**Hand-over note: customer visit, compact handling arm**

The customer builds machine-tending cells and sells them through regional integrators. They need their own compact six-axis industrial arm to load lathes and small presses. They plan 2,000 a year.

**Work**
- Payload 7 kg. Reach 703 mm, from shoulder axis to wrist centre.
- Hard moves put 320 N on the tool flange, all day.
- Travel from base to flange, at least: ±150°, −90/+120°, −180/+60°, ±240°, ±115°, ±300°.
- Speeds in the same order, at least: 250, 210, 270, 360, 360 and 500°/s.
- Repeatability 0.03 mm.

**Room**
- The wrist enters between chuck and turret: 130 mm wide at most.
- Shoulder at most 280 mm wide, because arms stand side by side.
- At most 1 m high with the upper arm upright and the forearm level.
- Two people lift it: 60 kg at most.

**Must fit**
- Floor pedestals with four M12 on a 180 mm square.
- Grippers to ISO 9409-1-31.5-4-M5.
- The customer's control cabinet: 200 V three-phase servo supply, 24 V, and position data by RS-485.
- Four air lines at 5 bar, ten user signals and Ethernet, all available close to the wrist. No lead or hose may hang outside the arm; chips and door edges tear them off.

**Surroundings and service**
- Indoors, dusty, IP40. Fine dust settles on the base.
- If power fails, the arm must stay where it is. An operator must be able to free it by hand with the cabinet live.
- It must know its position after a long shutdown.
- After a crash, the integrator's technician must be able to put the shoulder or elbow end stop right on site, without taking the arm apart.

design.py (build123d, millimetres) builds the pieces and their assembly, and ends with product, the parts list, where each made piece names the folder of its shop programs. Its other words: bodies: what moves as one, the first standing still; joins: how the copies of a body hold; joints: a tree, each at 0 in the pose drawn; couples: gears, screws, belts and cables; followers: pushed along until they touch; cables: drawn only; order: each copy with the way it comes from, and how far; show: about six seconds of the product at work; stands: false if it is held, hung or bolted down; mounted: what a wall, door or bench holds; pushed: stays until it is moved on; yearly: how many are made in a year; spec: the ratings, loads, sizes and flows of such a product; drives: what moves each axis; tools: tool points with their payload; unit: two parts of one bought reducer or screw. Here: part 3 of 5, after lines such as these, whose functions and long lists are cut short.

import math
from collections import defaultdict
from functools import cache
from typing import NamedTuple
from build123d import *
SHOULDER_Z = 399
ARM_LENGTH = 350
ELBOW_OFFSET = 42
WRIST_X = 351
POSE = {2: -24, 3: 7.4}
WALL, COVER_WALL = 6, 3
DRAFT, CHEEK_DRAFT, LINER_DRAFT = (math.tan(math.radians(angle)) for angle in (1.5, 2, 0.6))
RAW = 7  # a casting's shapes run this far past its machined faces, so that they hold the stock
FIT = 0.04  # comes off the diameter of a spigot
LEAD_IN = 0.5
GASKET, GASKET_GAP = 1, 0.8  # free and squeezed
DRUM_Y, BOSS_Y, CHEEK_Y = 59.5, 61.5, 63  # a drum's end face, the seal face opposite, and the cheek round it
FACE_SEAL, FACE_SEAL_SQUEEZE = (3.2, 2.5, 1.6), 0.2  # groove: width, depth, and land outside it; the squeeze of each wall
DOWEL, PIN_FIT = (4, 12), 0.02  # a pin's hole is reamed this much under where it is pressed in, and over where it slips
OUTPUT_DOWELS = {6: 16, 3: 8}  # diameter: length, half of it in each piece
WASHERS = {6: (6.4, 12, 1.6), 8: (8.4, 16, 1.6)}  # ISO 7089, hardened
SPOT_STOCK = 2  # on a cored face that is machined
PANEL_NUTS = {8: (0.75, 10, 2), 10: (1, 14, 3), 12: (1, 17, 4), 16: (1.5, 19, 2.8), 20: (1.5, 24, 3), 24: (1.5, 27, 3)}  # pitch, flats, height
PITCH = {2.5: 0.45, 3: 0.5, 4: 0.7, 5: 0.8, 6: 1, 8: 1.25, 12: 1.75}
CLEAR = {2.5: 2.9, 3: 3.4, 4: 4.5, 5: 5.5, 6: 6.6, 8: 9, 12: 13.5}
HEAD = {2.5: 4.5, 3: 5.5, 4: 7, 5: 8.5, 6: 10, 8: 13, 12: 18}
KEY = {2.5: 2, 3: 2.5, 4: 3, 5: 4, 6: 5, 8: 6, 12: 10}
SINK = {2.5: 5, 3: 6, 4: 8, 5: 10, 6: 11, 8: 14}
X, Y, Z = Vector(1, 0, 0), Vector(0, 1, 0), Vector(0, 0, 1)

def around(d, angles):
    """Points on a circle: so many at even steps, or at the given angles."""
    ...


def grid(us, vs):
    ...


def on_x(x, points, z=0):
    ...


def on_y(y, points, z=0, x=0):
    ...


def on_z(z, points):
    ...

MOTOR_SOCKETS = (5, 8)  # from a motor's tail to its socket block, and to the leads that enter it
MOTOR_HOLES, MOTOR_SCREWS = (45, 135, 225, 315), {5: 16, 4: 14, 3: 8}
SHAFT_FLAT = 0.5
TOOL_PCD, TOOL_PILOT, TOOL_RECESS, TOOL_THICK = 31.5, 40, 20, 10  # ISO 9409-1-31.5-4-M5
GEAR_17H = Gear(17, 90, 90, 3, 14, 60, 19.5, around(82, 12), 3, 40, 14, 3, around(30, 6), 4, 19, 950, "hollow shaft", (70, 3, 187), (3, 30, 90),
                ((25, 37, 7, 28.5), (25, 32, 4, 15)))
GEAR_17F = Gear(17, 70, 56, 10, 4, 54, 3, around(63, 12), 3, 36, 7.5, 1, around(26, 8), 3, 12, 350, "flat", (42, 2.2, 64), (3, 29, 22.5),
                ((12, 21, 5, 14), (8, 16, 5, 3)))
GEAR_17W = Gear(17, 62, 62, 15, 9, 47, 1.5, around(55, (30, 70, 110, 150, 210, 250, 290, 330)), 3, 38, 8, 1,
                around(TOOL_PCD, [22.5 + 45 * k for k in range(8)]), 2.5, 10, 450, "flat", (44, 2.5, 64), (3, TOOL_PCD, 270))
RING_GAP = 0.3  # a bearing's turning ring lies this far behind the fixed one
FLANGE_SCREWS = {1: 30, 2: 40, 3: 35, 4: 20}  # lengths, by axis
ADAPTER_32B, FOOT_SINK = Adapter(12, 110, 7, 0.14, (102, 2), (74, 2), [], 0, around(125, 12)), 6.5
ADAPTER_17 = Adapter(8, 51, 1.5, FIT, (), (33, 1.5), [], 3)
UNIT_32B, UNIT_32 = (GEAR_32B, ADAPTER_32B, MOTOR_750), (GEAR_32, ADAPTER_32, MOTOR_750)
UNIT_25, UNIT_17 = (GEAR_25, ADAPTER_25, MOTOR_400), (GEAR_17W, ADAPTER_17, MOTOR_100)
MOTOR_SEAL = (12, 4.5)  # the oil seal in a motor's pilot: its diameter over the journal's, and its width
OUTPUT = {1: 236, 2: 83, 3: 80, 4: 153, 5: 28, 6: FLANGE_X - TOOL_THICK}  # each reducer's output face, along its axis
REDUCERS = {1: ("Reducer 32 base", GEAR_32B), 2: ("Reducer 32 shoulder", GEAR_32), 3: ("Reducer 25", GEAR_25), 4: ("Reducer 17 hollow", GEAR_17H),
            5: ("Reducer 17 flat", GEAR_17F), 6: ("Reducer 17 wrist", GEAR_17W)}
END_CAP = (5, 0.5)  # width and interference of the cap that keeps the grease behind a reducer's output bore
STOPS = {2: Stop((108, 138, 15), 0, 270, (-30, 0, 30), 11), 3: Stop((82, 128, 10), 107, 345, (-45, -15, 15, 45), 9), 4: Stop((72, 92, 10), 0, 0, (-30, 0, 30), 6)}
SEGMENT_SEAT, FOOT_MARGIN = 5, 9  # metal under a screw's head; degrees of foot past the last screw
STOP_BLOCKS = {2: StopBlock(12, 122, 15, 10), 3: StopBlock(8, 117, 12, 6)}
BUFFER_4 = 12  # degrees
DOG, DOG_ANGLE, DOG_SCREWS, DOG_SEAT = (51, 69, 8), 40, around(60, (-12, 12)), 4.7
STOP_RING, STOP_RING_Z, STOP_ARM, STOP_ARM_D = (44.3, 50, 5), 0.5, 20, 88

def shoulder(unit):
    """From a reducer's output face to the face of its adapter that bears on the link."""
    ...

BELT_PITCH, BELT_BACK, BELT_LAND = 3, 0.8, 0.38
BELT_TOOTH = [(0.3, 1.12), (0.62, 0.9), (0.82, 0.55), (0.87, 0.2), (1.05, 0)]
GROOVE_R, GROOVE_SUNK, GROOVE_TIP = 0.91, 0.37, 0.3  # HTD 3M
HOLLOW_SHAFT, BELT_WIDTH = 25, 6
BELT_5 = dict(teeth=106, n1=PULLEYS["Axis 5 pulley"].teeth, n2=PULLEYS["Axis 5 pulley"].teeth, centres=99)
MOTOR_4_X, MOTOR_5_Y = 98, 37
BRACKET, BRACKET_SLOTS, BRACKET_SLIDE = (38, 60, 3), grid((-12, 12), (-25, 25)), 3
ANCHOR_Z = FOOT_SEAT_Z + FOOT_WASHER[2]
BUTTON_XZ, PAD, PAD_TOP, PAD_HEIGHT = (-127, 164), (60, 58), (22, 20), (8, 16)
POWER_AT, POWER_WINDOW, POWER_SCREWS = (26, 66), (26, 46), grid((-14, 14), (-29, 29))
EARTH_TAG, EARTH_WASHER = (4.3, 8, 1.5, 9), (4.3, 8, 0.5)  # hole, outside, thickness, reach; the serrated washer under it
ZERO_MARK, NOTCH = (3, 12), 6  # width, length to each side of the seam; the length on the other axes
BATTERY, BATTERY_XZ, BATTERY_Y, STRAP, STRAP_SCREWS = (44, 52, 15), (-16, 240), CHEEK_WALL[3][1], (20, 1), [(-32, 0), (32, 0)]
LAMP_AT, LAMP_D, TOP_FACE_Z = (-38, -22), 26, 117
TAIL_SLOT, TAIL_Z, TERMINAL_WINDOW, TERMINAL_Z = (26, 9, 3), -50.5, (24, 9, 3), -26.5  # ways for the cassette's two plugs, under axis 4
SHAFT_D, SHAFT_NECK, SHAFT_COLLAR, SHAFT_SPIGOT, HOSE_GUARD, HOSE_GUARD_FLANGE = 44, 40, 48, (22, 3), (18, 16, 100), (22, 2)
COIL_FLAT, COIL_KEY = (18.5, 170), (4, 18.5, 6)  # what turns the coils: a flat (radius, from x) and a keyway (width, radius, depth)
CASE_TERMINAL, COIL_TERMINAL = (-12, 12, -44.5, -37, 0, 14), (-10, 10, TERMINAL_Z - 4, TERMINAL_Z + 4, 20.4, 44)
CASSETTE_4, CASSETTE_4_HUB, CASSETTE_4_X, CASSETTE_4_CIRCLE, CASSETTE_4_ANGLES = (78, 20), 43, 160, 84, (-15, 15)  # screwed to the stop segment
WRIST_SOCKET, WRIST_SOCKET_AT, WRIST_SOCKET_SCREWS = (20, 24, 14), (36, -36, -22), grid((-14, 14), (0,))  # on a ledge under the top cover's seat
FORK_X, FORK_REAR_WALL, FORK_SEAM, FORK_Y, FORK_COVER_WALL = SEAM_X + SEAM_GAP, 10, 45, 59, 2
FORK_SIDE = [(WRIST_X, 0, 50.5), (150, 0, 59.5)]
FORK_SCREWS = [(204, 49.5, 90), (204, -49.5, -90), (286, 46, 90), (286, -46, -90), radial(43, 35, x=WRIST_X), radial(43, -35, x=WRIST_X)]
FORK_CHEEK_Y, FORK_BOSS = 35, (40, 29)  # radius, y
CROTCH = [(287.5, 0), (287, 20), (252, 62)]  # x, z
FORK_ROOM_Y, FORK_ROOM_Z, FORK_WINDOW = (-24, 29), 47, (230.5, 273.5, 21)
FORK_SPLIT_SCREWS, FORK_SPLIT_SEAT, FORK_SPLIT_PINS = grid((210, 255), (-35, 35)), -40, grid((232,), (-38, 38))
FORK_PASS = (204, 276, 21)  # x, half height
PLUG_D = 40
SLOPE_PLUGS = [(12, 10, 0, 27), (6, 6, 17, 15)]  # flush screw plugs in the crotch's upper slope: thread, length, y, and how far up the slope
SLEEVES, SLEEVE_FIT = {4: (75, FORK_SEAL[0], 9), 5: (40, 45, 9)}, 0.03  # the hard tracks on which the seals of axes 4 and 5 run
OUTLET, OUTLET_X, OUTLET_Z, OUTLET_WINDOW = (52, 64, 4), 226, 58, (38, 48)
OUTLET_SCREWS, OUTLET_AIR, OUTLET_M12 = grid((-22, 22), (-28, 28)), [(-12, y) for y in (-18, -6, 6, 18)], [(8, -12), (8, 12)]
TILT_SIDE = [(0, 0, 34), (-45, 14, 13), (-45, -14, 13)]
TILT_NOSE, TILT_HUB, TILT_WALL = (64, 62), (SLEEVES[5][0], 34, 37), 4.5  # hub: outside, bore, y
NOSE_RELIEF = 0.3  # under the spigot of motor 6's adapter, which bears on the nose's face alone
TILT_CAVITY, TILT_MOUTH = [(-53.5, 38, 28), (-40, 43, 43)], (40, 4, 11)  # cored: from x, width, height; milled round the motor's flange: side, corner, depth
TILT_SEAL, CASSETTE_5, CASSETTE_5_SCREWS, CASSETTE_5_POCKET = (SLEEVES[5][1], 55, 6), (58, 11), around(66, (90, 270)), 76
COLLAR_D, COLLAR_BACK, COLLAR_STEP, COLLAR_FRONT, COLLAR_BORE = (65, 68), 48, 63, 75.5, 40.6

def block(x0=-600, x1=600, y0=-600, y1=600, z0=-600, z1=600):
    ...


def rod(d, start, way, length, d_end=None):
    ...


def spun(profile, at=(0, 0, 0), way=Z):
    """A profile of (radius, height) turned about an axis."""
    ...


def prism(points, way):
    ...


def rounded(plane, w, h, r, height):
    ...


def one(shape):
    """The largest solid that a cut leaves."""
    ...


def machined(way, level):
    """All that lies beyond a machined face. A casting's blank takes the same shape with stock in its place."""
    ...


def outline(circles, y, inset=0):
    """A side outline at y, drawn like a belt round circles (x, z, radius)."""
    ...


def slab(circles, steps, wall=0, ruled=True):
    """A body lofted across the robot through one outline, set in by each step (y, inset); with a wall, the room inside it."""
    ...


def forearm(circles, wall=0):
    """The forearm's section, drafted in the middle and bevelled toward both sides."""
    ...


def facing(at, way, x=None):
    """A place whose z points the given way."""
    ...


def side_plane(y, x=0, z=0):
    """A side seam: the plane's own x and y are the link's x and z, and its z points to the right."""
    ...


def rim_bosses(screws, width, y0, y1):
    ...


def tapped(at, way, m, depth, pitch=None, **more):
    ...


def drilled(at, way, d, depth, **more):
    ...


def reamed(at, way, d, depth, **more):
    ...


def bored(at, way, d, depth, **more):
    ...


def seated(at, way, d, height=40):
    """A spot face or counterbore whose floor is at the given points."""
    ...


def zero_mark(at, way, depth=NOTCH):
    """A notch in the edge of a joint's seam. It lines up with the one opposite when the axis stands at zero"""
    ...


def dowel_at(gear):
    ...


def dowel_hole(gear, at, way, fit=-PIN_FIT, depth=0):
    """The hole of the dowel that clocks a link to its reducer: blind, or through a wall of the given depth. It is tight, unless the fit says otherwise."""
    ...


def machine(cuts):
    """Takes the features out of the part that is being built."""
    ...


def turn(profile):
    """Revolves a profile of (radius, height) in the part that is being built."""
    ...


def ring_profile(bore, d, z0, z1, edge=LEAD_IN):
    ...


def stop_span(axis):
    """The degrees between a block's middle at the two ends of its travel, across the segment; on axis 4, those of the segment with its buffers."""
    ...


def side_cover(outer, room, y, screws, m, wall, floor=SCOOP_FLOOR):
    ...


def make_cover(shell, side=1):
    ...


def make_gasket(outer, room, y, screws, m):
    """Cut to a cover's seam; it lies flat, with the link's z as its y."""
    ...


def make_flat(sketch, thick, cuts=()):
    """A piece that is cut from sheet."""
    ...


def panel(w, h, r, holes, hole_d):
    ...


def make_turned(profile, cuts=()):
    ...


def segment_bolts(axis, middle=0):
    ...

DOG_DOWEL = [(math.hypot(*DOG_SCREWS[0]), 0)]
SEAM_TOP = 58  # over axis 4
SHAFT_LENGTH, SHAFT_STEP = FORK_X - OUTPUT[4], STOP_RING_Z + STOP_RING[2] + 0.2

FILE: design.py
# ================================================================ fork
MOTOR_5_X = WRIST_X - BELT_5["centres"]
GEAR_5_SEAT = OUTPUT[5] + GEAR_17F.body
FORK_SEAT_X = FORK_X + FORK_REAR_WALL
FORK_SPIGOT_X, FORK_SPIGOT_BORE = FORK_X - SLEEVES[4][2], 68
FORK_BOLTS = [(-v, u) for u, v in GEAR_17H.out_bolts]
FORK_CUTS = [
    bored((FORK_SPIGOT_X, 0, 0), -X, 170, FORK_X - FORK_SPIGOT_X, inner=SLEEVES[4][0], fit=True),
    bored((FORK_SPIGOT_X, 0, 0), -X, FORK_SPIGOT_BORE, FORK_X - FORK_SPIGOT_X),
    bored((FORK_X, 0, 0), -X, SHAFT_SPIGOT[0], SHAFT_SPIGOT[1] + 1, fit=True), drilled(on_x(FORK_X, FORK_BOLTS), -X, CLEAR[4], FORK_REAR_WALL),
    dowel_hole(GEAR_17H, on_x(FORK_X, [(-v, u) for u, v in dowel_at(GEAR_17H)]), -X, PIN_FIT), seated(on_x(FORK_SEAT_X, FORK_BOLTS), X, SINK[4], SPOT_STOCK + 1),
    zero_mark((FORK_X, 0, SEAM_TOP - 0.3), -X), zero_mark((WRIST_X, FORK_BOSS[1], FORK_BOSS[0]), -Y, NOTCH - 1),
    bored((WRIST_X, FORK_SEAM, 0), Y, GEAR_17F.flange_d + 1, FORK_SEAM - GEAR_5_SEAT),
    bored((WRIST_X, GEAR_5_SEAT, 0), Y, GEAR_17F.body_d + FIT, GEAR_5_SEAT - FORK_BOSS[1], fit=True),
    tapped(on_y(GEAR_5_SEAT, GEAR_17F.bolts, x=WRIST_X), Y, 3, GEAR_5_SEAT - FORK_BOSS[1], through=True),
    tapped(on_y(MOTOR_5_Y, BRACKET_SLOTS, x=MOTOR_5_X), Y, 3, MOTOR_5_Y - FORK_ROOM_Y[1], through=True), tapped(on_y(FORK_SEAM, FORK_SCREWS), Y, 3, 7),
    tapped(on_y(-FORK_CHEEK_Y, FORK_SPLIT_SCREWS), -Y, 4, FORK_CHEEK_Y + FORK_ROOM_Y[0], through=True),
    reamed(on_y(-FORK_CHEEK_Y, FORK_SPLIT_PINS), -Y, DOWEL[0] - PIN_FIT, 7),
    tapped(on_z(OUTLET_Z, [(OUTLET_X + u, v) for u, v in OUTLET_SCREWS]), Z, 3, 7)]
FORK_HOUSING_CUTS = [
    bored((WRIST_X, -FORK_BOSS[1], 0), Y, TILT_SEAL[1], TILT_SEAL[2] + 1, fit=True),
    bored((WRIST_X, -FORK_SEAM, 0), -Y, CASSETTE_5_POCKET, FORK_SEAM + FORK_SPLIT_SEAT),
    tapped(on_y(FORK_SPLIT_SEAT, CASSETTE_5_SCREWS, x=WRIST_X), -Y, 3, 7), seated(on_y(FORK_SPLIT_SEAT, FORK_SPLIT_SCREWS), -Y, SINK[4], 9),
    drilled(on_y(FORK_SPLIT_SEAT, FORK_SPLIT_SCREWS), -Y, CLEAR[4], -FORK_SPLIT_SEAT - FORK_CHEEK_Y),
    reamed(on_y(-FORK_CHEEK_Y, FORK_SPLIT_PINS), Y, DOWEL[0] + PIN_FIT, 6),
    tapped(on_y(-FORK_SEAM, FORK_SCREWS[:2] + FORK_SCREWS[4:]), -Y, 3, 7),
    tapped(on_y(-FORK_SEAM, FORK_SCREWS[2:4]), -Y, 3, FORK_SEAM - FORK_CHEEK_Y + 2 * SPOT_STOCK, through=True)]
SLOPE = (Vector(CROTCH[2][0], 0, CROTCH[2][1]) - Vector(CROTCH[1][0], 0, CROTCH[1][1])).normalized()
SLOPE_PLANE = Plane((CROTCH[1][0], 0, CROTCH[1][1]), x_dir=Y, z_dir=Y.cross(SLOPE))
FORK_JIG = [tapped([SLOPE_PLANE.from_local_coords(tuple(at))], SLOPE_PLANE.z_dir, m, WALL + 0.5, through=True) for m, _, *at in SLOPE_PLUGS]
TERMINAL_PLANE, TERMINAL_WAY = Plane((FORK_X, 0, TERMINAL_Z), x_dir=Y, z_dir=X), (*TERMINAL_WINDOW, FORK_REAR_WALL + SPOT_STOCK + 0.5)
BRACKET_RECESS = (BRACKET[0] + BRACKET_SLIDE + 6, BRACKET[1] + 4, 5.5)


@cache
def fork_skin(wall=0):
    return one(forearm(FORK_SIDE, wall) & block(y0=wall - FORK_Y, y1=FORK_Y - wall))


def crotch(back=0):
    """The V in which the collar swings, from back behind its face."""
    half = [(x - back * (1.3 if z > CROTCH[1][1] else 1), z - back * 0.35 * (z == CROTCH[1][1])) for x, z in CROTCH]
    return [*((x, -z) for x, z in half[:0:-1]), *half]


def wrist_boss(side, face):
    return rod(2 * FORK_BOSS[0], (WRIST_X, side * (FORK_BOSS[1] - RAW), 0), side * Y, RAW + 8) - face(-side * Y, -FORK_BOSS[1])


def fork_body(face=machined):
    crest, edge = FORK_CHEEK_Y - 1, FORK_CHEEK_Y - 1 + 70 * CHEEK_DRAFT
    cheek = prism(on_x(200, [(-80, -70), (edge, -70), (crest, 0), (edge, 70), (-80, 70)]), X * 220)
    with BuildPart() as fork:
        add(fork_skin())
        add(prism(on_y(-80, [*crotch(), (420, CROTCH[-1][1]), (420, -CROTCH[-1][1])]), Y * 160) & cheek, mode=Mode.SUBTRACT)
        add([face(-X, -FORK_X), face(Y, FORK_SEAM), face(-Y, FORK_CHEEK_Y)], mode=Mode.SUBTRACT)
        spigot = rod(SLEEVES[4][0] + 3, X * (FORK_X + 4), -X, SLEEVES[4][2] + RAW + 4)
        add([wrist_boss(1, face), spigot.cut(face(-X, -FORK_SPIGOT_X), face(X, FORK_X) & face(-Y, FORK_CHEEK_Y))])
        add(rounded(Plane((OUTLET_X, 0, OUTLET_Z - 6)), OUTLET[0] + 1, OUTLET[1] + 1, 5, RAW + 6) - face(Z, OUTLET_Z))
    return one(fork.part)


def fork_pass(y0, y1):
    x0, x1, half = FORK_PASS
    return rounded(side_plane(y1, (x0 + x1) / 2), x1 - x0, 2 * half, 5, y1 - y0)


def fork_rooms():
    """The room of motor 5 with its five openings, and the bore of reducer 5"""
    (x0, x1, half), (y0, y1), wall = FORK_WINDOW, FORK_ROOM_Y, FORK_SEAT_X + SPOT_STOCK
    with BuildPart() as room:
        add(prism(on_y(y0, [*crotch(WALL), (wall, CROTCH[-1][1]), (wall, -CROTCH[-1][1])]), Y * (y1 - y0)) & block(z0=-FORK_ROOM_Z,
                z1=FORK_ROOM_Z))
        add([fork_pass(-FORK_CHEEK_Y - 18, 0), rounded(side_plane(FORK_SEAM + 18, (x0 + x1) / 2), x1 - x0, 2 * half, 5, 40)])
        add([rod(PLUG_D, X * (x1 - 10), X, 40), rounded(Plane((OUTLET_X, 0, 30)), *OUTLET_WINDOW, 5, 45)])
        add([rod(SHAFT_SPIGOT[0] - 4, X * (wall + 1), -X, 20), rod(FORK_SPIGOT_BORE - 4, X * (FORK_X - 2), -X, 24)])
    return [room.part, rod(GEAR_17F.body_d - 4, (WRIST_X, FORK_BOSS[1] - 16, 0), Y, 48)]


def make_fork():
    with BuildPart() as fork:
        add(fork_body())
        add(fork_rooms(), mode=Mode.SUBTRACT)
        add(rounded(side_plane(FORK_SEAM, MOTOR_5_X), *BRACKET_RECESS, FORK_SEAM - MOTOR_5_Y), mode=Mode.SUBTRACT)
        machine(FORK_CUTS + FORK_JIG)
        add(rounded(TERMINAL_PLANE, *TERMINAL_WAY), mode=Mode.SUBTRACT)
    return fork.part


def fork_housing_body(face=machined):
    with BuildPart() as housing:
        add(fork_skin())
        add([face(-X, -FORK_X), face(-Y, FORK_SEAM), face(Y, -FORK_CHEEK_Y)], mode=Mode.SUBTRACT)
        add(wrist_boss(-1, face))
    return one(housing.part)


def fork_housing_rooms():
    return [fork_pass(-FORK_SEAM - 16, -FORK_CHEEK_Y + 16), rod(TILT_SEAL[0] + 4, (WRIST_X, -FORK_BOSS[1] + 16, 0), -Y, 48)]


def make_fork_cable_housing():
    with BuildPart() as housing:
        add(fork_housing_body())
        add(fork_housing_rooms(), mode=Mode.SUBTRACT)
        machine(FORK_HOUSING_CUTS)
    return housing.part


def fork_end(x):
    """All that lies in front of a cover's drafted rear wall."""
    return prism(on_z(-80, [(x - 5 * DRAFT, FORK_SEAM - 5), (450, FORK_SEAM - 5), (450, 70), (x + 25 * DRAFT, 70)]), Z * 160)


@cache
def fork_cover_shell():
    y, wall = FORK_SEAM + GASKET_GAP, FORK_COVER_WALL
    return side_cover(fork_skin() & fork_end(FORK_X) & block(y0=y), fork_skin(wall) & fork_end(FORK_X + wall + 0.5), y, FORK_SCREWS, 3, wall, 3)


def make_fork_cover_left():
    return make_cover(fork_cover_shell())


def make_fork_cover_right():
    return make_cover(fork_cover_shell(), -1)


def make_fork_gasket():
    room = slab(FORK_SIDE, [(40, 7), (50, 7)]) & block(x0=FORK_X + 4)
    return make_gasket(fork_skin() & block(x0=FORK_X), one(room.cut(*rim_bosses(FORK_SCREWS, 10, 30, 60))), FORK_SEAM + GASKET_GAP, FORK_SCREWS, 3)


OUTLET_SOCKETS = [("Air outlet", OUTLET_AIR, 8), ("M12 socket", OUTLET_M12[:1], 16), ("User socket", OUTLET_M12[1:], 16)]
OUTLET_CUTS = [*(tapped(on_z(OUTLET[2], at), Z, m, OUTLET[2], PANEL_NUTS[m][0], through=True) for _, at, m in OUTLET_SOCKETS),
               drilled(on_z(OUTLET[2], OUTLET_SCREWS), Z, CLEAR[3], OUTLET[2])]


def outlet_sketch():
    with BuildSketch() as sketch:
        RectangleRounded(*OUTLET[:2], 4.5)
    return sketch.sketch


def make_outlet_plate():
    return make_flat(outlet_sketch(), OUTLET[2], OUTLET_CUTS)


def make_outlet_gasket():
    return make_flat(panel(*OUTLET[:2], 4.5, OUTLET_SCREWS, CLEAR[3]) - RectangleRounded(*OUTLET_WINDOW, 5), GASKET)


# ================================================================ tilt body, collar and flange
NOSE_X = OUTPUT[6] - shoulder(UNIT_17)
TILT_SEAT_Y = OUTPUT[5] - TILT_WALL
TILT_CUTS = [
    bored((NOSE_X, 0, 0), X, ADAPTER_17.spigot_d, ADAPTER_17.spigot + NOSE_RELIEF, fit=True), tapped(on_x(NOSE_X, GEAR_17W.bolts), X, 3, 8.5),
    bored((0, -TILT_HUB[2], 0), -Y, TILT_HUB[1], TILT_HUB[2] + TILT_SEAT_Y, fit=True),
    bored((0, -TILT_HUB[2], 0), -Y, 120, TILT_HUB[2] - OUTPUT[5], inner=TILT_HUB[0], fit=True),
    drilled(on_y(OUTPUT[5], GEAR_17F.out_bolts), Y, CLEAR[3], TILT_WALL), reamed([Y * TILT_SEAT_Y], -Y, GEAR_17F.out_bore, TILT_WALL, through=True),
    dowel_hole(GEAR_17F, on_y(OUTPUT[5], [(-u, -v) for u, v in dowel_at(GEAR_17F)]), Y, depth=TILT_WALL), zero_mark((0, OUTPUT[5], TILT_SIDE[0][2] - 0.6), Y)]
MOUTH_PLANE = Plane((NOSE_X, 0, 0), x_dir=Y, z_dir=-X)
KEYWAY_PLANE, KEYWAY = side_plane(COIL_KEY[2] - TILT_HUB[2], 0, COIL_KEY[1] - 3), (COIL_KEY[0], 6, 1.6, COIL_KEY[2])


def tilt_body(face=machined):
    half, edge = OUTPUT[5] + 3, OUTPUT[5] - 1.5
    with BuildPart() as tilt:
        add(slab(TILT_SIDE, [(-half, 4), (-edge, 0.8), (0, 0), (edge, 0.8), (half, 4)]))
        add(rod(TILT_NOSE[0], X * 8, X, NOSE_X - 3, TILT_NOSE[1]) - face(X, NOSE_X))
        add(rod(TILT_HUB[0] + 5.5, -Y * 20, -Y, TILT_HUB[2] - 17, TILT_HUB[0] + 4))
        add([face(Y, OUTPUT[5]), face(-Y, TILT_HUB[2])], mode=Mode.SUBTRACT)
    return one(tilt.part)


def tilt_room():
    """Wide round motor 6, with stock at its mouth, and with a way for its leads all along its right side"""
    (rear, *narrow), (middle, *wide) = TILT_CAVITY
    mouth, neck = NOSE_X - TILT_MOUTH[2], TILT_MOUTH[0] - 2 * SPOT_STOCK
    lengths = [(rear, middle, narrow), (middle, mouth + 1, wide), (mouth + 1, NOSE_X + 20, (neck, neck))]
    with BuildPart() as room:
        add([rounded(Plane((x0, 0, 0), x_dir=Y, z_dir=X), *across, 5, x1 - x0) for x0, x1, across in lengths])
        add([rod(TILT_HUB[1] - 4, (0, 0, 0), -Y, TILT_HUB[2] + 16), rounded(Plane((rear + 2, -19.5, 0), x_dir=Y, z_dir=X), 10, 11, 3, NOSE_X + 18 - rear)])
    return one(room.part)


def make_tilt_body():
    with BuildPart() as tilt:
        add(tilt_body())
        add(tilt_room(), mode=Mode.SUBTRACT)
        machine(TILT_CUTS)
        add([rounded(KEYWAY_PLANE, *KEYWAY), rounded(MOUTH_PLANE, TILT_MOUTH[0], *TILT_MOUTH)], mode=Mode.SUBTRACT)
    return tilt.part


# collar and flange are drawn from reducer 6's output face
COLLAR_REAR, COLLAR_TOP, COLLAR_SEAT = COLLAR_BACK - OUTPUT[6], COLLAR_FRONT - OUTPUT[6], 0.3
COLLAR_PROFILE = [(GEAR_17W.body_d / 2 + LEAD_IN, COLLAR_REAR + 0.2), (COLLAR_D[0] / 2, COLLAR_REAR + 0.2), (COLLAR_D[0] / 2, COLLAR_STEP - OUTPUT[6] - 1),
                  (COLLAR_D[1] / 2, COLLAR_STEP - OUTPUT[6]),
                  (COLLAR_D[1] / 2, COLLAR_TOP - 2), (COLLAR_D[1] / 2 - 2, COLLAR_TOP), (COLLAR_BORE / 2, COLLAR_TOP), (COLLAR_BORE / 2, -GEAR_17W.proud),
                  (GEAR_17W.body_d / 2 + FIT / 2, -GEAR_17W.proud), (GEAR_17W.body_d / 2 + FIT / 2, COLLAR_REAR + 0.7)]
COLLAR_CUTS = [seated(on_z(COLLAR_SEAT, GEAR_17W.bolts), Z, SINK[3], 5), drilled(on_z(COLLAR_SEAT, GEAR_17W.bolts), Z, CLEAR[3], COLLAR_SEAT + GEAR_17W.proud),
               zero_mark(((COLLAR_BORE + 1) / 2, 0, COLLAR_TOP), Z, 1.5)]
FLANGE_SEAT, FLANGE_FLOOR = TOOL_THICK - 3.5, TOOL_THICK - 6
# The 40 h8 pilot stands 6.5 proud of the collar, so a tool that centres on it may have a recess of 6; the 20 H7 recess is 6 deep.
FLANGE_PROFILE = [(0, -2), (GEAR_17W.out_bore / 2 - LEAD_IN, -2), (GEAR_17W.out_bore / 2 - FIT / 2, -2 + LEAD_IN), (GEAR_17W.out_bore / 2 - FIT / 2, 0),
                  (TOOL_PILOT / 2 - 0.01, 0),
                  (TOOL_PILOT / 2 - 0.01, TOOL_THICK - LEAD_IN), (TOOL_PILOT / 2 - LEAD_IN, TOOL_THICK), (TOOL_RECESS / 2 + LEAD_IN, TOOL_THICK),
                  (TOOL_RECESS / 2, TOOL_THICK - LEAD_IN),
                  (TOOL_RECESS / 2, FLANGE_FLOOR), (0, FLANGE_FLOOR)]
FLANGE_CUTS = [  # ISO 9409-1-31.5-4-M5: four M5 and a 5 H7 pin hole
    tapped(on_z(TOOL_THICK, around(TOOL_PCD, MOTOR_HOLES)), Z, 5, TOOL_THICK, through=True),
    reamed(on_z(TOOL_THICK, around(TOOL_PCD, [90])), Z, 5, TOOL_THICK, through=True),
    seated(on_z(FLANGE_SEAT, GEAR_17W.out_bolts), Z, SINK[GEAR_17W.out_bolt], 4),
    drilled(on_z(FLANGE_SEAT, GEAR_17W.out_bolts), Z, CLEAR[GEAR_17W.out_bolt], FLANGE_SEAT),
    dowel_hole(GEAR_17W, on_z(TOOL_THICK, dowel_at(GEAR_17W)), Z, depth=TOOL_THICK), zero_mark((TOOL_PILOT / 2 + 0.5, 0, TOOL_THICK), Z, 3)]


def make_collar():
    return make_turned(COLLAR_PROFILE, COLLAR_CUTS)


def make_tool_flange():
    return make_turned(FLANGE_PROFILE, FLANGE_CUTS)

# ================================================================ motor adapters, drawn from the reducer's rear face
def adapter_profile(unit):
    gear, adapter, motor = unit
    r, spigot, recess, bore = gear.flange_d / 2, (adapter.spigot_d - adapter.play) / 2, (gear.pilot_d + FIT) / 2, (motor.pilot + FIT) / 2
    back, end, floor = -adapter.plate, -adapter.plate - adapter.spigot, -gear.pilot - 0.5
    return [(bore + LEAD_IN, end), (spigot - LEAD_IN, end), (spigot, end + LEAD_IN), (spigot, back), (r - LEAD_IN, back), (r, back + LEAD_IN), (r, -LEAD_IN),
            (r - LEAD_IN, 0),
            (recess + LEAD_IN, 0), (recess, -LEAD_IN), (recess, floor), (bore, floor), (bore, end + LEAD_IN)]


def ring_groove(ring, z, way):
    bore, cord = ring
    return bored((0, 0, z), way, bore + 2.8 * cord, 0.75 * cord, inner=bore)


def adapter_cuts(unit):
    gear, adapter, motor = unit
    end = -adapter.plate - adapter.spigot
    cuts = [ring_groove(adapter.motor_ring, end, -Z), *(ring_groove(ring, 0, Z) for ring in [adapter.ring] if ring),
            tapped(on_z(end, around(motor.pcd, MOTOR_HOLES)), -Z, motor.bolt, MOTOR_SCREWS[motor.bolt] - motor.flange + 2 * PITCH[motor.bolt])]
    if adapter.feet:
        seat = on_z(-FOOT_SINK, adapter.feet)
        cuts += [tapped(on_z(0, gear.bolts), Z, gear.bolt, adapter.plate, through=True), seated(seat, Z, SINK[gear.bolt], FOOT_SINK),
                 drilled(seat, Z, CLEAR[gear.bolt], adapter.plate - FOOT_SINK)]
    else:
        cuts += [drilled(on_z(0, gear.bolts), Z, CLEAR[gear.bolt], adapter.plate)]
    if adapter.ties:
        seat = on_z(adapter.tie + 0.5 - adapter.plate, adapter.ties)
        cuts += [seated(seat, -Z, SINK[adapter.tie], adapter.tie + 1), drilled(seat, -Z, CLEAR[adapter.tie], adapter.plate - adapter.tie - 0.5)]
    return cuts


def make_adapter(unit):
    return make_turned(adapter_profile(unit), adapter_cuts(unit))


def make_motor_adapter_32_base():
    return make_adapter(UNIT_32B)


def make_motor_adapter_32():
    return make_adapter(UNIT_32)


def make_motor_adapter_25():
    return make_adapter(UNIT_25)


def make_motor_adapter_17():
    return make_adapter(UNIT_17)


# ================================================================ bought parts
UP = (Align.CENTER, Align.CENTER, Align.MIN)


def hexagon(flats, z0, z1, mode=Mode.ADD):
    extrude(Face(Wire.make_polygon(on_z(z0, around(flats / math.cos(math.pi / 6), 6)))), z1 - z0, dir=(0, 0, 1), mode=mode)


@cache
def make_screw(m, length):
    """ISO 4762."""
    with BuildPart() as screw:
        turn([(0, -length), (0.39 * m, -length), (m / 2, 0.11 * m - length), (m / 2, 0), (HEAD[m] / 2, 0), (HEAD[m] / 2, 0.9 * m), (HEAD[m] / 2 - 0.1 * m, m),
              (0, m)])
        hexagon(KEY[m], 0.45 * m, m, Mode.SUBTRACT)
    return screw.part


def make_anchor_screw():
    """M12 x 35, drawn only as far as it stands over the floor"""
    with BuildPart() as screw:
        add(make_screw(12, 35))
        split(bisect_by=Plane.XY.offset(-ANCHOR_Z))
    return screw.part


@cache
def make_button_screw(m, length):
    """ISO 7380."""
    with BuildPart() as screw:
        turn([(0, -length), (0.39 * m, -length), (m / 2, 0.11 * m - length), (m / 2, 0), (0.95 * m, 0), (0.95 * m, 0.08 * m), (0.78 * m, 0.32 * m),
              (0.42 * m, 0.55 * m), (0, 0.55 * m)])
        hexagon(KEY[m] - 0.5, 0.15 * m, m, Mode.SUBTRACT)
    return screw.part


@cache
def make_set_screw(m, length):
    tip = 0.7 * PITCH[m]
    with BuildPart() as screw:
        turn([(0, -length), (m / 2 - tip, -length), (m / 2, tip - length), (m / 2, 0), (0, 0)])
        hexagon(m / 2, -m / 2, 0, Mode.SUBTRACT)
    return screw.part


@cache
def make_pin(d, length):
    return make_turned([(0, 0), (0.4 * d, 0), (d / 2, 0.1 * d), (d / 2, length - 0.1 * d), (0.4 * d, length), (0, length)])


@cache
def make_tube(bore, d, length):
    return make_turned([(bore / 2, 0), (d / 2, 0), (d / 2, length), (bore / 2, length)])


def make_end_cap(gear):
    r, width = (gear.out_bore + END_CAP[1]) / 2, END_CAP[0]
    return make_turned([(0, -1.2), (r - 1.1, -1.2), (r - 1.1, -width), (r - 0.5, -width), (r, 0.8 - width), (r, 0), (0, 0)])


def make_o_ring(bore, cord):
    with BuildPart() as ring:
        Torus((bore + cord) / 2, cord / 2)
    return ring.part


def make_lip_seal(bore, d, width):
    """Drawn as it sits, without its garter spring and the interference of lip and case"""
    a, b = bore / 2, d / 2
    return make_turned([(a + 1, 0), (b, 0), (b, width), (b - 1.5, width), (b - 1.5, 1.5), (a + 2.5, 1.5), (a + 2.5, width - 1), (a + 1, width - 1),
                        (a, width - 2), (a, width - 2.5), (a + 1, width - 4)])


def make_face_seal(drum_r):
    """Its foot is squeezed in the groove. Its lip crosses the gap to the cheek, and is drawn as it sits, 0.6 short of its free height"""
    width, depth, land = FACE_SEAL
    a, b, gap = drum_r - land - width - FACE_SEAL_SQUEEZE, drum_r - land + FACE_SEAL_SQUEEZE, BOSS_Y - DRUM_Y
    return make_turned([(a, 0.6 - depth), (a + 0.6, -depth), (b - 0.6, -depth), (b, 0.6 - depth), (b, -0.3), (b - 0.5, 0.2), (b + 0.8, gap - 0.4),
                        (b + 0.8, gap), (b - 0.2, gap), (a + 1.4, 0.2), (a, -0.3)])


def octagon(flats, z0, z1):
    extrude(Face(Wire.make_polygon(on_z(z0, around(flats / math.cos(math.pi / 8), [22.5 + 45 * k for k in range(8)])))), z1 - z0, dir=(0, 0, 1))


def motor_layout(motor):
    """Where frame and brake end, the stator's outer and the rotor's radius, and the two ends of the stator."""
    frame, width = round(0.63 * motor.length), motor.bearing[2]
    return -frame, -round(0.85 * motor.length), 0.45 * motor.side, 0.27 * motor.side, -width - 3.5, width + 2 - frame


def motor_seal(motor):
    return motor.bearing[0], min(motor.bearing[0] + MOTOR_SEAL[0], motor.bearing[1]), MOTOR_SEAL[1]


@cache
def make_motor_frame(motor):
    end, _, stator, _, front, back = motor_layout(motor)
    hole, seat, seal = motor.bearing[0] / 2 + 0.5, motor.bearing[1] / 2, motor_seal(motor)[1] / 2
    with BuildPart() as frame:
        with BuildSketch():
            Rectangle(motor.side, motor.side)
            Circle(motor.corner_d / 2, mode=Mode.INTERSECT)
            with Locations(around(motor.pcd, MOTOR_HOLES)):
                Circle(CLEAR[motor.bolt] / 2, mode=Mode.SUBTRACT)
        extrude(amount=-motor.flange)
        octagon(motor.side - 1, end, -motor.flange)
        Cylinder(motor.pilot / 2, 2.5, align=UP)
        mouth = [(seal, 3), (seal, -2.5), (seat, -2.5)] if seal < seat else [(seat, 3)]
        add(spun([(0, 3), *mouth, (seat, front), (stator, front), (stator, back), (seat, back), (seat, end + 1), (hole, end + 1), (hole, end), (0, end)]),
            mode=Mode.SUBTRACT)
    return frame.part


@cache
def make_motor_stator(motor):
    _, _, outer, rotor, front, back = motor_layout(motor)
    head = (front - back) / 8
    with BuildPart() as stator:
        turn([(rotor + 2, front - 0.5), (outer - 2, front - 0.5), (outer - 1.5, front - head), (outer, front - head), (outer, back + head),
              (outer - 1.5, back + head),
              (outer - 2, back + 0.5), (rotor + 2, back + 0.5), (rotor + 0.5, back + head), (rotor + 0.5, front - head)])
    return stator.part


def end_screw(motor):
    return 4 if motor.shaft > 10 else 3


@cache
def make_motor_rotor(motor):
    """Shaft with a flat and a tapped end, magnets, brake disc and code disc."""
    end, brake, _, magnets, front, back = motor_layout(motor)
    journal, head, tail = motor.bearing[0] / 2 - 0.02, (front - back) / 8, motor.bearing[0] / 3
    with BuildPart() as rotor:
        turn([(0, motor.shaft_length), (motor.shaft / 2 - 0.4, motor.shaft_length), (motor.shaft / 2, motor.shaft_length - 0.4), (motor.shaft / 2, 2),
              (journal, 2), (journal, front + 0.95),
              (journal + 1.5, front + 0.95), (journal + 1.5, front - head), (magnets, front - head), (magnets, back + head), (journal + 1.5, back + head),
              (journal + 1.5, back - 0.95),
              (journal, back - 0.95), (journal, end - 2), (0.36 * motor.side, end - 2), (0.36 * motor.side, end - 4), (tail, end - 4), (tail, brake - 4),
              (0.22 * motor.side, brake - 4), (0.22 * motor.side, brake - 5), (0, brake - 5)])
        add(block(x0=motor.shaft / 2 - SHAFT_FLAT, z0=4), mode=Mode.SUBTRACT)
        add(rod(end_screw(motor), Z * motor.shaft_length, -Z, 9), mode=Mode.SUBTRACT)
    return rotor.part


@cache
def make_motor_brake(motor):
    end, brake, *_ = motor_layout(motor)
    with BuildPart() as body:
        octagon(motor.side - 1, brake, end)
        add(spun([(0, end), (0.38 * motor.side, end), (0.38 * motor.side, end - 4.2), (motor.bearing[0] / 2, end - 4.2), (motor.bearing[0] / 2, brake),
                  (0, brake)]), mode=Mode.SUBTRACT)
    return body.part


@cache
def make_motor_encoder(motor):
    """The encoder's cap, with the sockets for power and for the signal."""
    brake, r, edge = motor_layout(motor)[1], 0.3 * motor.side, 0.1 * motor.side
    with BuildPart() as cap:
        turn([(0, -motor.length), (r - edge, -motor.length), (r, edge - motor.length), (r, brake), (0, brake)])
        add(block(-0.44 * motor.side, 0.44 * motor.side, -0.13 * motor.side, 0.13 * motor.side, MOTOR_SOCKETS[0] - motor.length, brake))
        add(rod(2 * r - 3, Z * brake, -Z, 7), mode=Mode.SUBTRACT)
    return cap.part


def gear_layout(gear):
    """The rear of the flange, the flexspline's radius, and the crossed rollers' height and size."""
    middle = -gear.body - gear.flange / 2 if gear.kind == "hat" else -(gear.proud + gear.out) / 2
    return -gear.body - gear.flange, round(1.27 * gear.size, 1), middle, gear.bearing[1]


def cup_end(gear):
    """Where a cup's teeth end: at the flange's rear, or at the bearing in its lid."""
    return -gear.inputs[0][3] if gear.inputs else gear_layout(gear)[0]


def lid_end(gear):
    """The rear of a unit with an input shaft, where a lip keeps the lid's bearing."""
    return min(gear_layout(gear)[0] - gear.pilot, cup_end(gear) - gear.inputs[0][2] - 0.5)


def lid_profile(gear):
    """From the pilot's rear face over the bearing's boss, and through its seat to the cup."""
    (bore, d, width, depth), end = gear.inputs[0], gear_layout(gear)[0] - gear.pilot
    boss = [(d / 2 + 2, end), (d / 2 + 2, lid_end(gear))] * (lid_end(gear) < end)
    return [*boss, (bore / 2 + 2, lid_end(gear)), (bore / 2 + 2, -depth - width), (d / 2, -depth - width), (d / 2, -depth), (gear_layout(gear)[1] + 0.05, -depth)]


def pilot_seat(gear):
    """The seat of the input shaft's second bearing: sunk in the output ring, or in a boss on the cup's floor."""
    (bore, d, width, depth), floor = gear.inputs[1], -gear.out - 0.6
    mouth = [(d / 2 + 2, floor), (d / 2 + 2, -depth - width), (d / 2, -depth - width)] if -depth < floor else [(d / 2, floor)]
    return [*mouth, (d / 2, -depth), (bore / 2 + 2, -depth), (bore / 2 + 2, 0.4 - depth)]


def gear_ties(gear):
    return [tapped(on_z(-gear.body - gear.flange, adapter.ties), -Z, adapter.tie, 2.5 * adapter.tie) for unit, adapter, _ in (UNIT_32, UNIT_25) if unit is gear]


def gear_taps(gear):
    dog = [tapped(on_z(-gear.proud - RING_GAP, DOG_SCREWS), Z, 3, 8.5)] * (gear is GEAR_17H)
    return [tapped(on_z(0, gear.out_bolts), Z, gear.out_bolt, gear.out - 1, through=True), *dog]


def gear_dowel_holes(gear):
    mouths = on_z(0, dowel_at(gear)) + on_z(-gear.proud - RING_GAP, DOG_DOWEL) * (gear is GEAR_17H)
    return [dowel_hole(gear, mouths, Z, PIN_FIT)]


def race(gear, r):
    """The groove for the rollers, from the rear, in the ring whose face has the radius r."""
    _, _, middle, roller = gear_layout(gear)
    return [(r, middle - roller), (r + math.copysign(roller, r - gear.bearing[0] / 2 - 0.02), middle), (r, middle + roller)]


def make_gear_housing(gear):
    """The bearing's outer ring with a hat's flexspline, or with a cup's circular spline; closed by a lid if it has an input shaft of its own."""
    rear, cup, *_ = gear_layout(gear)
    r, end = gear.bearing[0] / 2 + 0.04, rear - gear.pilot
    back = [(gear.flange_d / 2, rear), (gear.pilot_d / 2, rear), (gear.pilot_d / 2, end)]
    if gear.kind == "hat":
        face = gear.body
        profile = [(r, -face), (gear.flange_d / 2, -face), *back, (cup - 0.6, end), (cup - 0.6, -gear.out - 0.5), (cup, -gear.out - 0.5), (cup, rear + 1),
                   (r, rear + 1)]
    else:
        flange = [(gear.body_d / 2, -gear.body), (gear.flange_d / 2, -gear.body)] * (gear.flange_d > gear.body_d)
        lid = lid_profile(gear) if gear.inputs else [(cup + 0.05, end)]
        face, step = gear.body if flange else 0, -gear.out + math.copysign(0.3, cup - r)
        profile = [(r, -gear.proud), (gear.body_d / 2 - LEAD_IN, -gear.proud), (gear.body_d / 2, -gear.proud - LEAD_IN), *flange, *back, *lid,
                   (cup + 0.05, step), (r, step)]
    return make_turned([*profile, *race(gear, r)], [drilled(on_z(rear, gear.bolts), -Z, CLEAR[gear.bolt], -rear - face), *gear_ties(gear)])


def make_gear_rollers(gear):
    _, _, middle, roller = gear_layout(gear)
    r = gear.bearing[0] / 2 + 0.04
    return make_turned([*race(gear, r), (r - roller, middle)])


def make_gear_output(gear):
    """The bearing's inner ring with a hat's circular spline, or with a cup's flexspline."""
    rear, cup, *_ = gear_layout(gear)
    r, nose, bore, face = gear.bearing[0] / 2, gear.out_d / 2, gear.out_bore / 2, -gear.proud - RING_GAP
    pilot = [(0, 3), (bore - LEAD_IN, 3), (bore - FIT / 2, 3 - LEAD_IN), (bore - FIT / 2, 0)] if gear is GEAR_17F else [(bore, -0.3), (bore + 0.3, 0)]
    if gear.kind == "hat":
        spline = [(r, rear + 1.3), (cup + 0.05, rear + 1.3), (cup + 0.05, -gear.out)]
    else:
        end = cup_end(gear) + 0.5
        spline = [(r, -gear.out), (cup, -gear.out), (cup, end), (cup - 0.6, end), (cup - 0.6, -gear.out - 0.6), *(pilot_seat(gear) if gear.inputs else [])]
    neck = [(gear.body_d / 2, face), (gear.body_d / 2, -gear.body), (r, -gear.body)] if r > gear.body_d / 2 else [(r, face)]
    return make_turned([*pilot, (nose - LEAD_IN, 0), (nose, -LEAD_IN), (nose, face), *neck, *race(gear, r)[::-1], *spline, (pilot[0][0], spline[-1][1])],
                       gear_taps(gear) + gear_dowel_holes(gear))


def wave_disc(gear):
    """Its radius and its two faces. It lies under the teeth: at the front of a hat, at the rear of a cup."""
    cup, end = gear_layout(gear)[1], cup_end(gear)
    if gear.kind == "hat":
        return cup - 0.65, -gear.out - 1 - 0.4 * gear.size, -gear.out - 1
    return cup - 0.65, end + (0.5 if gear.inputs else 0.05), end + min(0.4 * gear.size, -end - gear.out - 1.5)


def shaft_tip(unit):
    return unit[2].shaft_length - shoulder(unit) - unit[1].spigot


def make_wave_generator(unit):
    """For a motor in line: its bore has a flat, and a screw draws its web onto the shaft's end."""
    (r, low, high), tip, motor = wave_disc(unit[0]), shaft_tip(unit), unit[2]
    hub, foot, hole = 0.9 * motor.shaft, tip - motor.shaft_length + 5, CLEAR[end_screw(motor)] / 2
    with BuildPart() as wave:
        neck = hub - 4 if high > tip + 3 else hub
        turn([(hole, foot), (hub, foot), (hub, low), (r, low), (r, high), (neck, high), (neck, tip + 3), (hole, tip + 3)])
        add(rod(motor.shaft + 0.02, Z * tip, -Z, 40) & block(x1=motor.shaft / 2 - SHAFT_FLAT + 0.01), mode=Mode.SUBTRACT)
    return wave.part


def make_wave_shaft(gear, d, bore, end):
    """For a belt drive: the wave generator on its own input shaft, which runs in a ball bearing at each side of it and has a flat."""
    r, low, high = wave_disc(gear)
    (rear, *_, shoulder_depth), (front, _, width, depth) = gear.inputs
    seat, rear, front = ((size - FIT) / 2 for size in (d, rear, front))
    step = [(seat, lid_end(gear)), (rear, lid_end(gear))] * (rear > seat)
    with BuildPart() as wave:
        turn([(bore / 2, end), (seat - 0.4, end), (seat, end + 0.4), *step, (rear, -shoulder_depth), (rear + 1, -shoulder_depth), (rear + 1, low), (r, low), (r, high),
              (front + 1, high), (front + 1, -depth - width), (front, -depth - width), (front, -depth), (bore / 2, -depth)])
        add(block(x0=d / 2 - SHAFT_FLAT, z1=lid_end(gear) - 0.45), mode=Mode.SUBTRACT)
    return wave.part


def pulley_taps(pulley):
    """They go through the hub or the thick flange; without either, through the teeth."""
    z, tips = pulley.screws[1], 2 * (pulley.teeth * BELT_PITCH / math.tau - BELT_LAND)
    d = pulley.hub[0] if z > 0 else pulley.flange[0] if z < 0 else tips
    return [tapped([way * d / 2 + Z * z], way, 3, (d - pulley.bore) / 2 + 0.5, through=True) for way in (X, Y)]


def make_pulley(pulley):
    """HTD 3M, with one flange. The toothed face lies about z = 0."""
    r, face = pulley.teeth * BELT_PITCH / math.tau - BELT_LAND, (BELT_WIDTH + 1) / 2
    with BuildPart() as wheel:
        with BuildSketch() as grooved:
            Circle(r)
            with PolarLocations(r - GROOVE_SUNK, pulley.teeth):
                Circle(GROOVE_R, mode=Mode.SUBTRACT)
            fillet([tip for tip in grooved.vertices() if abs(math.hypot(tip.X, tip.Y) - r) < 1e-4], GROOVE_TIP)
        extrude(amount=face, both=True)
        add(rod(pulley.flange[0], -Z * face, -Z, pulley.flange[1]))
        if pulley.hub:
            add(rod(pulley.hub[0], Z * face, Z, pulley.hub[1]))
        Cylinder(pulley.bore / 2 + 0.01, 40, mode=Mode.SUBTRACT)
        machine(pulley_taps(pulley))
    return wheel.part


def belt_point(belt, s, h):
    """The point that lies s along the loop, clockwise from the top of pulley 1, and h outside the pitch line."""
    r1, r2 = (belt[n] * BELT_PITCH / math.tau for n in ("n1", "n2"))
    a = math.asin((r1 - r2) / belt["centres"])
    run, wrap = belt["centres"] * math.cos(a), r2 * (math.pi - 2 * a)
    if s < run:
        return (r1 + h) * math.sin(a) + s * math.cos(a), (r1 + h) * math.cos(a) - s * math.sin(a)
    if s < run + wrap:
        t = math.pi / 2 - a - (s - run) / r2
        return belt["centres"] + (r2 + h) * math.cos(t), (r2 + h) * math.sin(t)
    if s < 2 * run + wrap:
        return belt["centres"] + (r2 + h) * math.sin(a) - (s - run - wrap) * math.cos(a), -(r2 + h) * math.cos(a) - (s - run - wrap) * math.sin(a)
    t = a - math.pi / 2 - (s - 2 * run - wrap) / r1
    return (r1 + h) * math.cos(t), (r1 + h) * math.sin(t)


def make_belt(belt):
    half = [(u, -BELT_LAND - depth) for u, depth in BELT_TOOTH]
    inside = [belt_point(belt, (k + 0.5) * BELT_PITCH + u, h) for k in range(belt["teeth"]) for u, h in [(-u, h) for u, h in half[::-1]] + half]
    r1, r2 = (belt[n] * BELT_PITCH / math.tau + BELT_BACK for n in ("n1", "n2"))
    back = outline([(belt["centres"], 0, r2), (0, 0, r1)], 0).rotate(Axis.X, 90)
    with BuildPart() as loop:
        extrude(Face(back, [Wire.make_polygon(on_z(0, inside))]), BELT_WIDTH / 2, both=True)
    return loop.part


def groove_way(belt, pulley):
    """The angle, in the belt's plane, of a tooth that lies in pulley 1 or 2."""
    teeth = [belt_point(belt, (k + 0.5) * BELT_PITCH, 0) for k in range(belt["teeth"])]
    x, y = min(teeth) if pulley == 1 else max(teeth)
    return math.degrees(math.atan2(y, x - belt["centres"] * (pulley == 2)))


def make_cassette_case(size, hub_d, screws, terminal=None):
    """The fixed half of a cassette, in which a flexible circuit lies in a slack spiral"""
    d, height = size
    with BuildPart() as case:
        with BuildSketch():
            Circle(d / 2)
            with Locations(screws):
                Circle(3.9)
            for x, y in screws:
                with Locations((0.92 * x, 0.92 * y)):
                    Rectangle(6, 7.8, rotation=math.degrees(math.atan2(y, x)))
            with Locations(screws):
                Circle(CLEAR[3] / 2, mode=Mode.SUBTRACT)
        extrude(amount=2.5)
        Cylinder(d / 2, height, align=UP)
        if terminal:
            add(block(*terminal))
        add(spun([(0, 0), (hub_d / 2 + 0.1, 0), (hub_d / 2 + 0.1, 1.5), (d / 2 - 1.5, 1.5), (d / 2 - 1.5, height - 1.5), (hub_d / 2 + 0.1, height - 1.5),
                  (hub_d / 2 + 0.1, height), (0, height)]), mode=Mode.SUBTRACT)
    return case.part


def make_cassette_hub(size, bore, hub_d, low, *more):
    """The turning half, with the room that its spiral of flexible circuit takes."""
    a, b, coil = bore / 2, hub_d / 2, size[0] / 2 - 1.7
    with BuildPart() as hub:
        turn([(a, low), (b, low), (b, 1.7), (coil, 1.7), (coil, size[1] - 1.7), (b, size[1] - 1.7), (b, size[1] + 1), (a, size[1] + 1)])
        add(list(more))
    return hub.part


def make_axis_4_cassette_coil():
    """The rear lip of its hub keeps the stop ring on the shaft. The front one carries its terminal, which reaches through the fork's rear wall."""
    bore, low, top = SHAFT_NECK + 0.2, OUTPUT[4] + SHAFT_STEP - CASSETTE_4_X, CASSETTE_4[1] + 1
    flat = rod(CASSETTE_4_HUB - 1, Z * top, -Z, CASSETTE_4_X + top - COIL_FLAT[1] - 1) & block(x0=COIL_FLAT[0] + 0.1)
    lips = [spun(ring_profile(bore, STOP_RING[1], *heights, 0.2)) for heights in ((low, -0.2), (top - 0.8, top))]
    return make_cassette_hub(CASSETTE_4, bore, CASSETTE_4_HUB, low, block(*COIL_TERMINAL), flat, *lips)


def make_axis_5_cassette_coil():
    width, r, depth = COIL_KEY
    key = rounded(Plane((0, r - 2.2, TILT_HUB[2] + FORK_SPLIT_SEAT)), width - 0.2, 4, 1.6, 1 - depth)
    return make_cassette_hub(CASSETTE_5, TILT_HUB[1] - 6, TILT_HUB[1] - 0.2, -10, key)


@cache
def make_round_socket(thread, height, tail, poles):
    """A screw-in panel socket: flange with flats, barrel, and the insert with its poles."""
    with BuildPart() as socket:
        turn([(0, -tail), (thread / 2 - 0.8, -tail), (thread / 2, 0.8 - tail), (thread / 2, 0), (0.44 * thread, 0), (0.44 * thread, height),
              (0.36 * thread, height), (0.36 * thread, 4),
              (0.27 * thread, 4), (0.27 * thread, height - 1), (0, height - 1)])
        hexagon(thread + 3, 0, 3.5)
        add([rod(min(1.1, 0.8 * thread / poles), at, -Z, 5) for at in on_z(height, around(0.38 * thread, poles))], mode=Mode.SUBTRACT)
    return socket.part


@cache
def make_air_fitting(thread, tail):
    """Push-in, for 4 mm hose."""
    body = max(thread, 8) / 2 + 0.6
    with BuildPart() as fitting:
        turn([(1.25, -tail), (thread / 2 - 0.5, -tail), (thread / 2, 0.5 - tail), (thread / 2, 0), (body, 0), (body, 9), (3, 9), (3, 10.5), (4, 10.5), (4, 12),
              (2.05, 12), (2.05, 3), (1.25, 3)])
        hexagon(2 * body + 0.6, 0, 3.5)
        add(rod(2.5, (0, 0, 0), Z, 3) + rod(4.1, Z * 3, Z, 1), mode=Mode.SUBTRACT)
    return fitting.part


def make_power_socket():
    w, h = POWER_WINDOW
    with BuildPart() as socket:
        extrude(panel(35, 66, 3, POWER_SCREWS, CLEAR[3]), 3)
        add(rounded(Plane.XY.offset(-14), w - 0.6, h - 0.6, 3, 28))
        add(rounded(Plane.XY.offset(4), w - 4, h - 4, 1.5, 12), mode=Mode.SUBTRACT)
        add([rod(1.6, at, Z, 8) for at in on_z(4, grid((-7.5, -2.5, 2.5, 7.5), [5 * k - 17.5 for k in range(8)]))])
    return socket.part


def make_wrist_socket():
    """A keyed coupling on two ears, open at both ends."""
    length, width, height = WRIST_SOCKET
    with BuildPart() as socket:
        extrude(panel(length + 16, 9, 4, WRIST_SOCKET_SCREWS, CLEAR[3]), 2)
        Box(length, width, height, align=UP)
        add([block(*sorted((side * (length / 2 - 1), side * length)), 1.5 - width / 2, width / 2 - 1.5, 6, height - 1) for side in (1, -1)], mode=Mode.SUBTRACT)
    return socket.part


def make_seal_sleeve(axis):
    """Its long lead-in faces the lip."""
    bore, d, length = SLEEVES[axis]
    a, b = (bore - SLEEVE_FIT) / 2, d / 2
    return make_turned([(a + 0.3, 0), (b, 0), (b, length - 1.5), (b - 0.6, length), (a, length), (a, 0.3)])


def make_brake_button():
    top = PAD_HEIGHT[1]
    return make_turned([(0, -14), (5.3, -14), (6, -13.3), (6, top), (7.5, top), (7.5, top + 1), (6.5, top + 2), (4.2, top + 2), (4.2, top - 2), (0, top - 2)])


def make_lamp():
    return make_turned([(0, -14), (5.3, -14), (6, -13.3), (6, 0), (LAMP_D / 2, 0), (LAMP_D / 2, 2), (LAMP_D / 2 - 3, 3.5), (0, 4)])


def make_panel_nut(thread):
    _, flats, height = PANEL_NUTS[thread]
    with BuildPart() as nut:
        hexagon(flats, 0, height)
        Hole(thread / 2)
    return nut.part


def make_plug():
    """Closes the hole through which a driver reaches the drive shaft's screws."""
    r = PLUG_D / 2
    return make_turned([(0, -1), (r - 2.5, -1), (r - 2.5, -6), (r - 0.5, -6), (r + 0.15, -5), (r + 0.15, 0), (r + 1, 0), (r + 1, 1), (0, 1.5)])


def make_earth_tag():
    hole, d, thick, reach = EARTH_TAG
    with BuildPart() as tag:
        with BuildSketch():
            Circle(d / 2)
            Rectangle(reach + 2, d / 2, align=(Align.MIN, Align.CENTER))
            Circle(hole / 2, mode=Mode.SUBTRACT)
        extrude(amount=thick)
    return tag.part


def make_battery():
    with BuildPart() as battery:
        add(rounded(Plane((0, -BATTERY[1] / 2, BATTERY[2] / 2), x_dir=X, z_dir=Y), BATTERY[0], BATTERY[2], 4, BATTERY[1]))
    return battery.part


def make_standoff(length):
    """Male at its foot, tapped at its head."""
    with BuildPart() as standoff:
        hexagon(5.5, 0, length)
        add(rod(3, (0, 0, 0), -Z, 6))
        add(rod(3, Z * length, -Z, 9), mode=Mode.SUBTRACT)
    return standoff.part


# ================================================================ where everything stands, on which body, and in which order it goes in
BASE = SWING = Rot(0, 0, 180)
ARM = SWING * Pos(0, 0, SHOULDER_Z) * Rot(0, POSE[2], 0)
HOUSING = ARM * Pos(0, 0, ARM_LENGTH) * Rot(0, POSE[3], 0)
FORK = HOUSING * Pos(0, 0, ELBOW_OFFSET)
TILT = FORK * Pos(WRIST_X, 0, 0)
FRAMES = {"base": BASE, "swing": SWING, "lower arm": ARM, "elbow": HOUSING, "fork": FORK, "tilt": TILT, "flange": TILT}
PLACES, BODIES, FASTENERS, JOINS = defaultdict(list), defaultdict(list, {body: [] for body in FRAMES}), {}, []
HERE = Location()


def point(frame, *at):
    return [round(v, 3) for v in (frame * Pos(*at)).position]


def heading(frame, way):
    return [round(v, 6) for v in (frame * Pos(way)).position - frame.position]


def put(piece, body, *places):
    """Notes copies of a piece on a body, and gives their names."""
    names = [f"{piece}-{len(PLACES[piece]) + k + 1}" for k in range(len(places))]
    PLACES[piece] += places
    BODIES[body] += names
    return names


def step(copies, frame, way, travel=60):
    return {"put": copies, "from": heading(frame, way), "travel": travel}


def fit(piece, body, frame, place, way, travel=60):
    return step(put(piece, body, frame * place), frame, way, travel)


def screws(m, length, body, frame, seats, way, head="cap"):
    name = f"{'Screw' if head == 'cap' else 'Button screw'} M{m}x{length}"
    FASTENERS[name] = f"{'ISO4762' if head == 'cap' else 'ISO7380'} M{m}x{length}"
    return step(put(name, body, *(frame * facing(at, way) for at in seats)), frame, way, length + 4)


def pins(piece, host, body, frame, mouths, way, sunk):
    copies = put(piece, body, *(frame * facing(at - way * sunk, way) for at in mouths))
    JOINS.extend([copy, host, "press"] for copy in copies)
    return step(copies, frame, way, 20)


def pressed(piece, host, body, frame, place, way, travel=30):
    entry = fit(piece, body, frame, place, way, travel)
    JOINS.append([entry["put"][0], host, "press"])
    return entry


def gasket(piece, body, frame, face, way, x=None):
    """A flat gasket that lies on a face."""
    return fit(piece, body, frame, facing(Vector(face) - way * (GASKET - GASKET_GAP) / 2, way, x), way, 20)


def panel_nuts(thread, body, frame, seats, way, x=None):
    return step(put(f"Panel nut M{thread}", body, *(frame * facing(at, way, x) for at in seats)), frame, way, 20)


def group(name, steps, frame, way, travel):
    return [{"group": name, "steps": steps}, step(["@" + name], frame, way, travel)]


DRIVEN_BY, WAVE, ROTOR_AXES = {}, {}, {}


def motor_parts(axis, motor, body, place, spin=0):
    name, (back, *_, front, _) = f"Motor {motor.watts} W", motor_layout(motor)
    fixed = [copy for part in ("frame", "stator", "brake", "encoder") for copy in put(f"{name} {part}", body, place)]
    fixed += put(f"{name} bearing", body, place * Pos(0, 0, front + 1), place * Pos(0, 0, back + 1))
    fixed += put(f"{name} seal", body, place * Pos(0, 0, 2.5 - MOTOR_SEAL[1]))
    rotor = put(f"{name} rotor", f"rotor {axis}", place * Rot(0, 0, spin))
    DRIVEN_BY[axis], ROTOR_AXES[f"rotor {axis}"] = [fixed[1], *rotor], (body, place)
    return fixed + rotor


def output_piece(axis):
    name, gear = REDUCERS[axis]
    return f"{name} {'circular spline' if gear.kind == 'hat' else 'flexspline'}"


def output_place(axis, place):
    return place * Rot(0, 0, -POSE.get(axis, 0))


def output_dowel(axis, host, body, place):
    """It is pressed into the bare link on the bench and slips into the reducer, so that no press bears on the crossed rollers."""
    gear = REDUCERS[axis][1]
    d = gear.dowel[0]
    return pins(f"Output dowel {d}", host, body, output_place(axis, place), on_z(0, dowel_at(gear)), -Z, OUTPUT_DOWELS[d] / 2)


def output_screws(m, length, body, seats, way):
    frame = FRAMES[body]
    return [step(put(f"Washer M{m}", body, *(frame * facing(at, way) for at in seats)), frame, way, 20),
            screws(m, length, body, frame, [at + way * WASHERS[m][2] for at in seats], way)]


def gear_parts(axis, body, output_body, wave_body, place, spin=0):
    name, gear = REDUCERS[axis]
    parts = put(f"{name} housing", body, place) + put(f"{name} rollers", body, place) + put(output_piece(axis), output_body, output_place(axis, place))
    parts += put(f"{name} wave generator", wave_body, place * Rot(0, 0, spin))
    for part, host, (_, _, width, depth) in zip(("lid", "pilot"), (body, output_body), gear.inputs):
        parts += put(f"{name} {part} bearing", host, place * Pos(0, 0, -depth - width))
    WAVE[axis], ROTOR_AXES[wave_body] = [parts[3], parts[2]], (body, place)
    return parts


def o_ring(ring, body, place, face, way):
    """It lies midway in the depth of its groove."""
    return fit(f"O-ring {ring[0]}", body, place, Pos(Z * face - way * 0.375 * ring[1]), way)


def motor_on_adapter(axis, unit, body, place):
    gear, adapter, motor = unit
    rear, face = gear_layout(gear)[0], -shoulder(unit) - adapter.spigot
    return [{"put": put(f"Motor adapter {gear.size}{' base' * (axis == 1)}", body, place * Pos(0, 0, rear))}, o_ring(adapter.motor_ring, body, place, face, -Z),
            step(motor_parts(axis, motor, body, place * Pos(0, 0, face)), place, -Z, 50),
            screws(motor.bolt, MOTOR_SCREWS[motor.bolt], body, place, on_z(face - motor.flange, around(motor.pcd, MOTOR_HOLES)), -Z)]

def reducer_on_motor(axis, unit, body, output_body, place):
    return [step(gear_parts(axis, body, output_body, f"rotor {axis}", place), place, Z, 50),
            {**screws(end_screw(unit[2]), 10, f"rotor {axis}", place, [Z * (shaft_tip(unit) + 3)], Z), "travel": 60}]


def close_output(axis, output_body, place):
    return pressed(f"End cap {REDUCERS[axis][1].out_bore}", f"{output_piece(axis)}-1", output_body, place, Pos(0, 0, -1), Z)


def drive_unit(axis, unit, body, output_body, place):
    """Motor, adapter, O-rings and reducer are joined on the bench, and go into their link motor first."""
    gear, adapter, _ = unit
    rear = gear_layout(gear)[0]
    steps = [*motor_on_adapter(axis, unit, body, place), o_ring(adapter.ring, body, place, rear, Z),
             *reducer_on_motor(axis, unit, body, output_body, place),
             screws(adapter.tie, {4: 12, 3: 10}[adapter.tie], body, place, on_z(rear - adapter.plate + adapter.tie + 0.5, adapter.ties), -Z),
             close_output(axis, output_body, place)]
    return group(f"drive {axis}", steps, place, Z, 220)


def flange_and_stop(axis, body, place):
    """A reducer's flange screws, and the stop segment that goes under some of them; that of axis 4 has its buffers bonded on."""
    gear, stop, held = REDUCERS[axis][1], STOPS[axis], segment_bolts(axis, STOPS[axis].middle)
    seat, length = place * Pos(0, 0, -gear.body) * Rot(0, 0, stop.middle), FLANGE_SCREWS[axis]
    segment = put(f"Stop segment {axis}", body, seat)
    steps = [step(segment, place, Z)]
    if axis not in STOP_BLOCKS:
        buffers = put(f"Stop buffer {axis}", body, *(seat * Rot(0, 0, side * (stop_span(axis) - BUFFER_4) / 2) for side in (1, -1)))
        JOINS.extend([buffer, *segment, "glue"] for buffer in buffers)
        steps = group(f"stop {axis}", [{"put": segment}, step(buffers, place, Z, 20)], place, Z, 60)
    return [screws(gear.bolt, length, body, place, on_z(-gear.body, [at for at in gear.bolts if all(math.dist(at, other) > 1 for other in held)]), Z),
            *steps, screws(gear.bolt, length + SEGMENT_SEAT, body, place, on_z(SEGMENT_SEAT - gear.body, held), Z)]
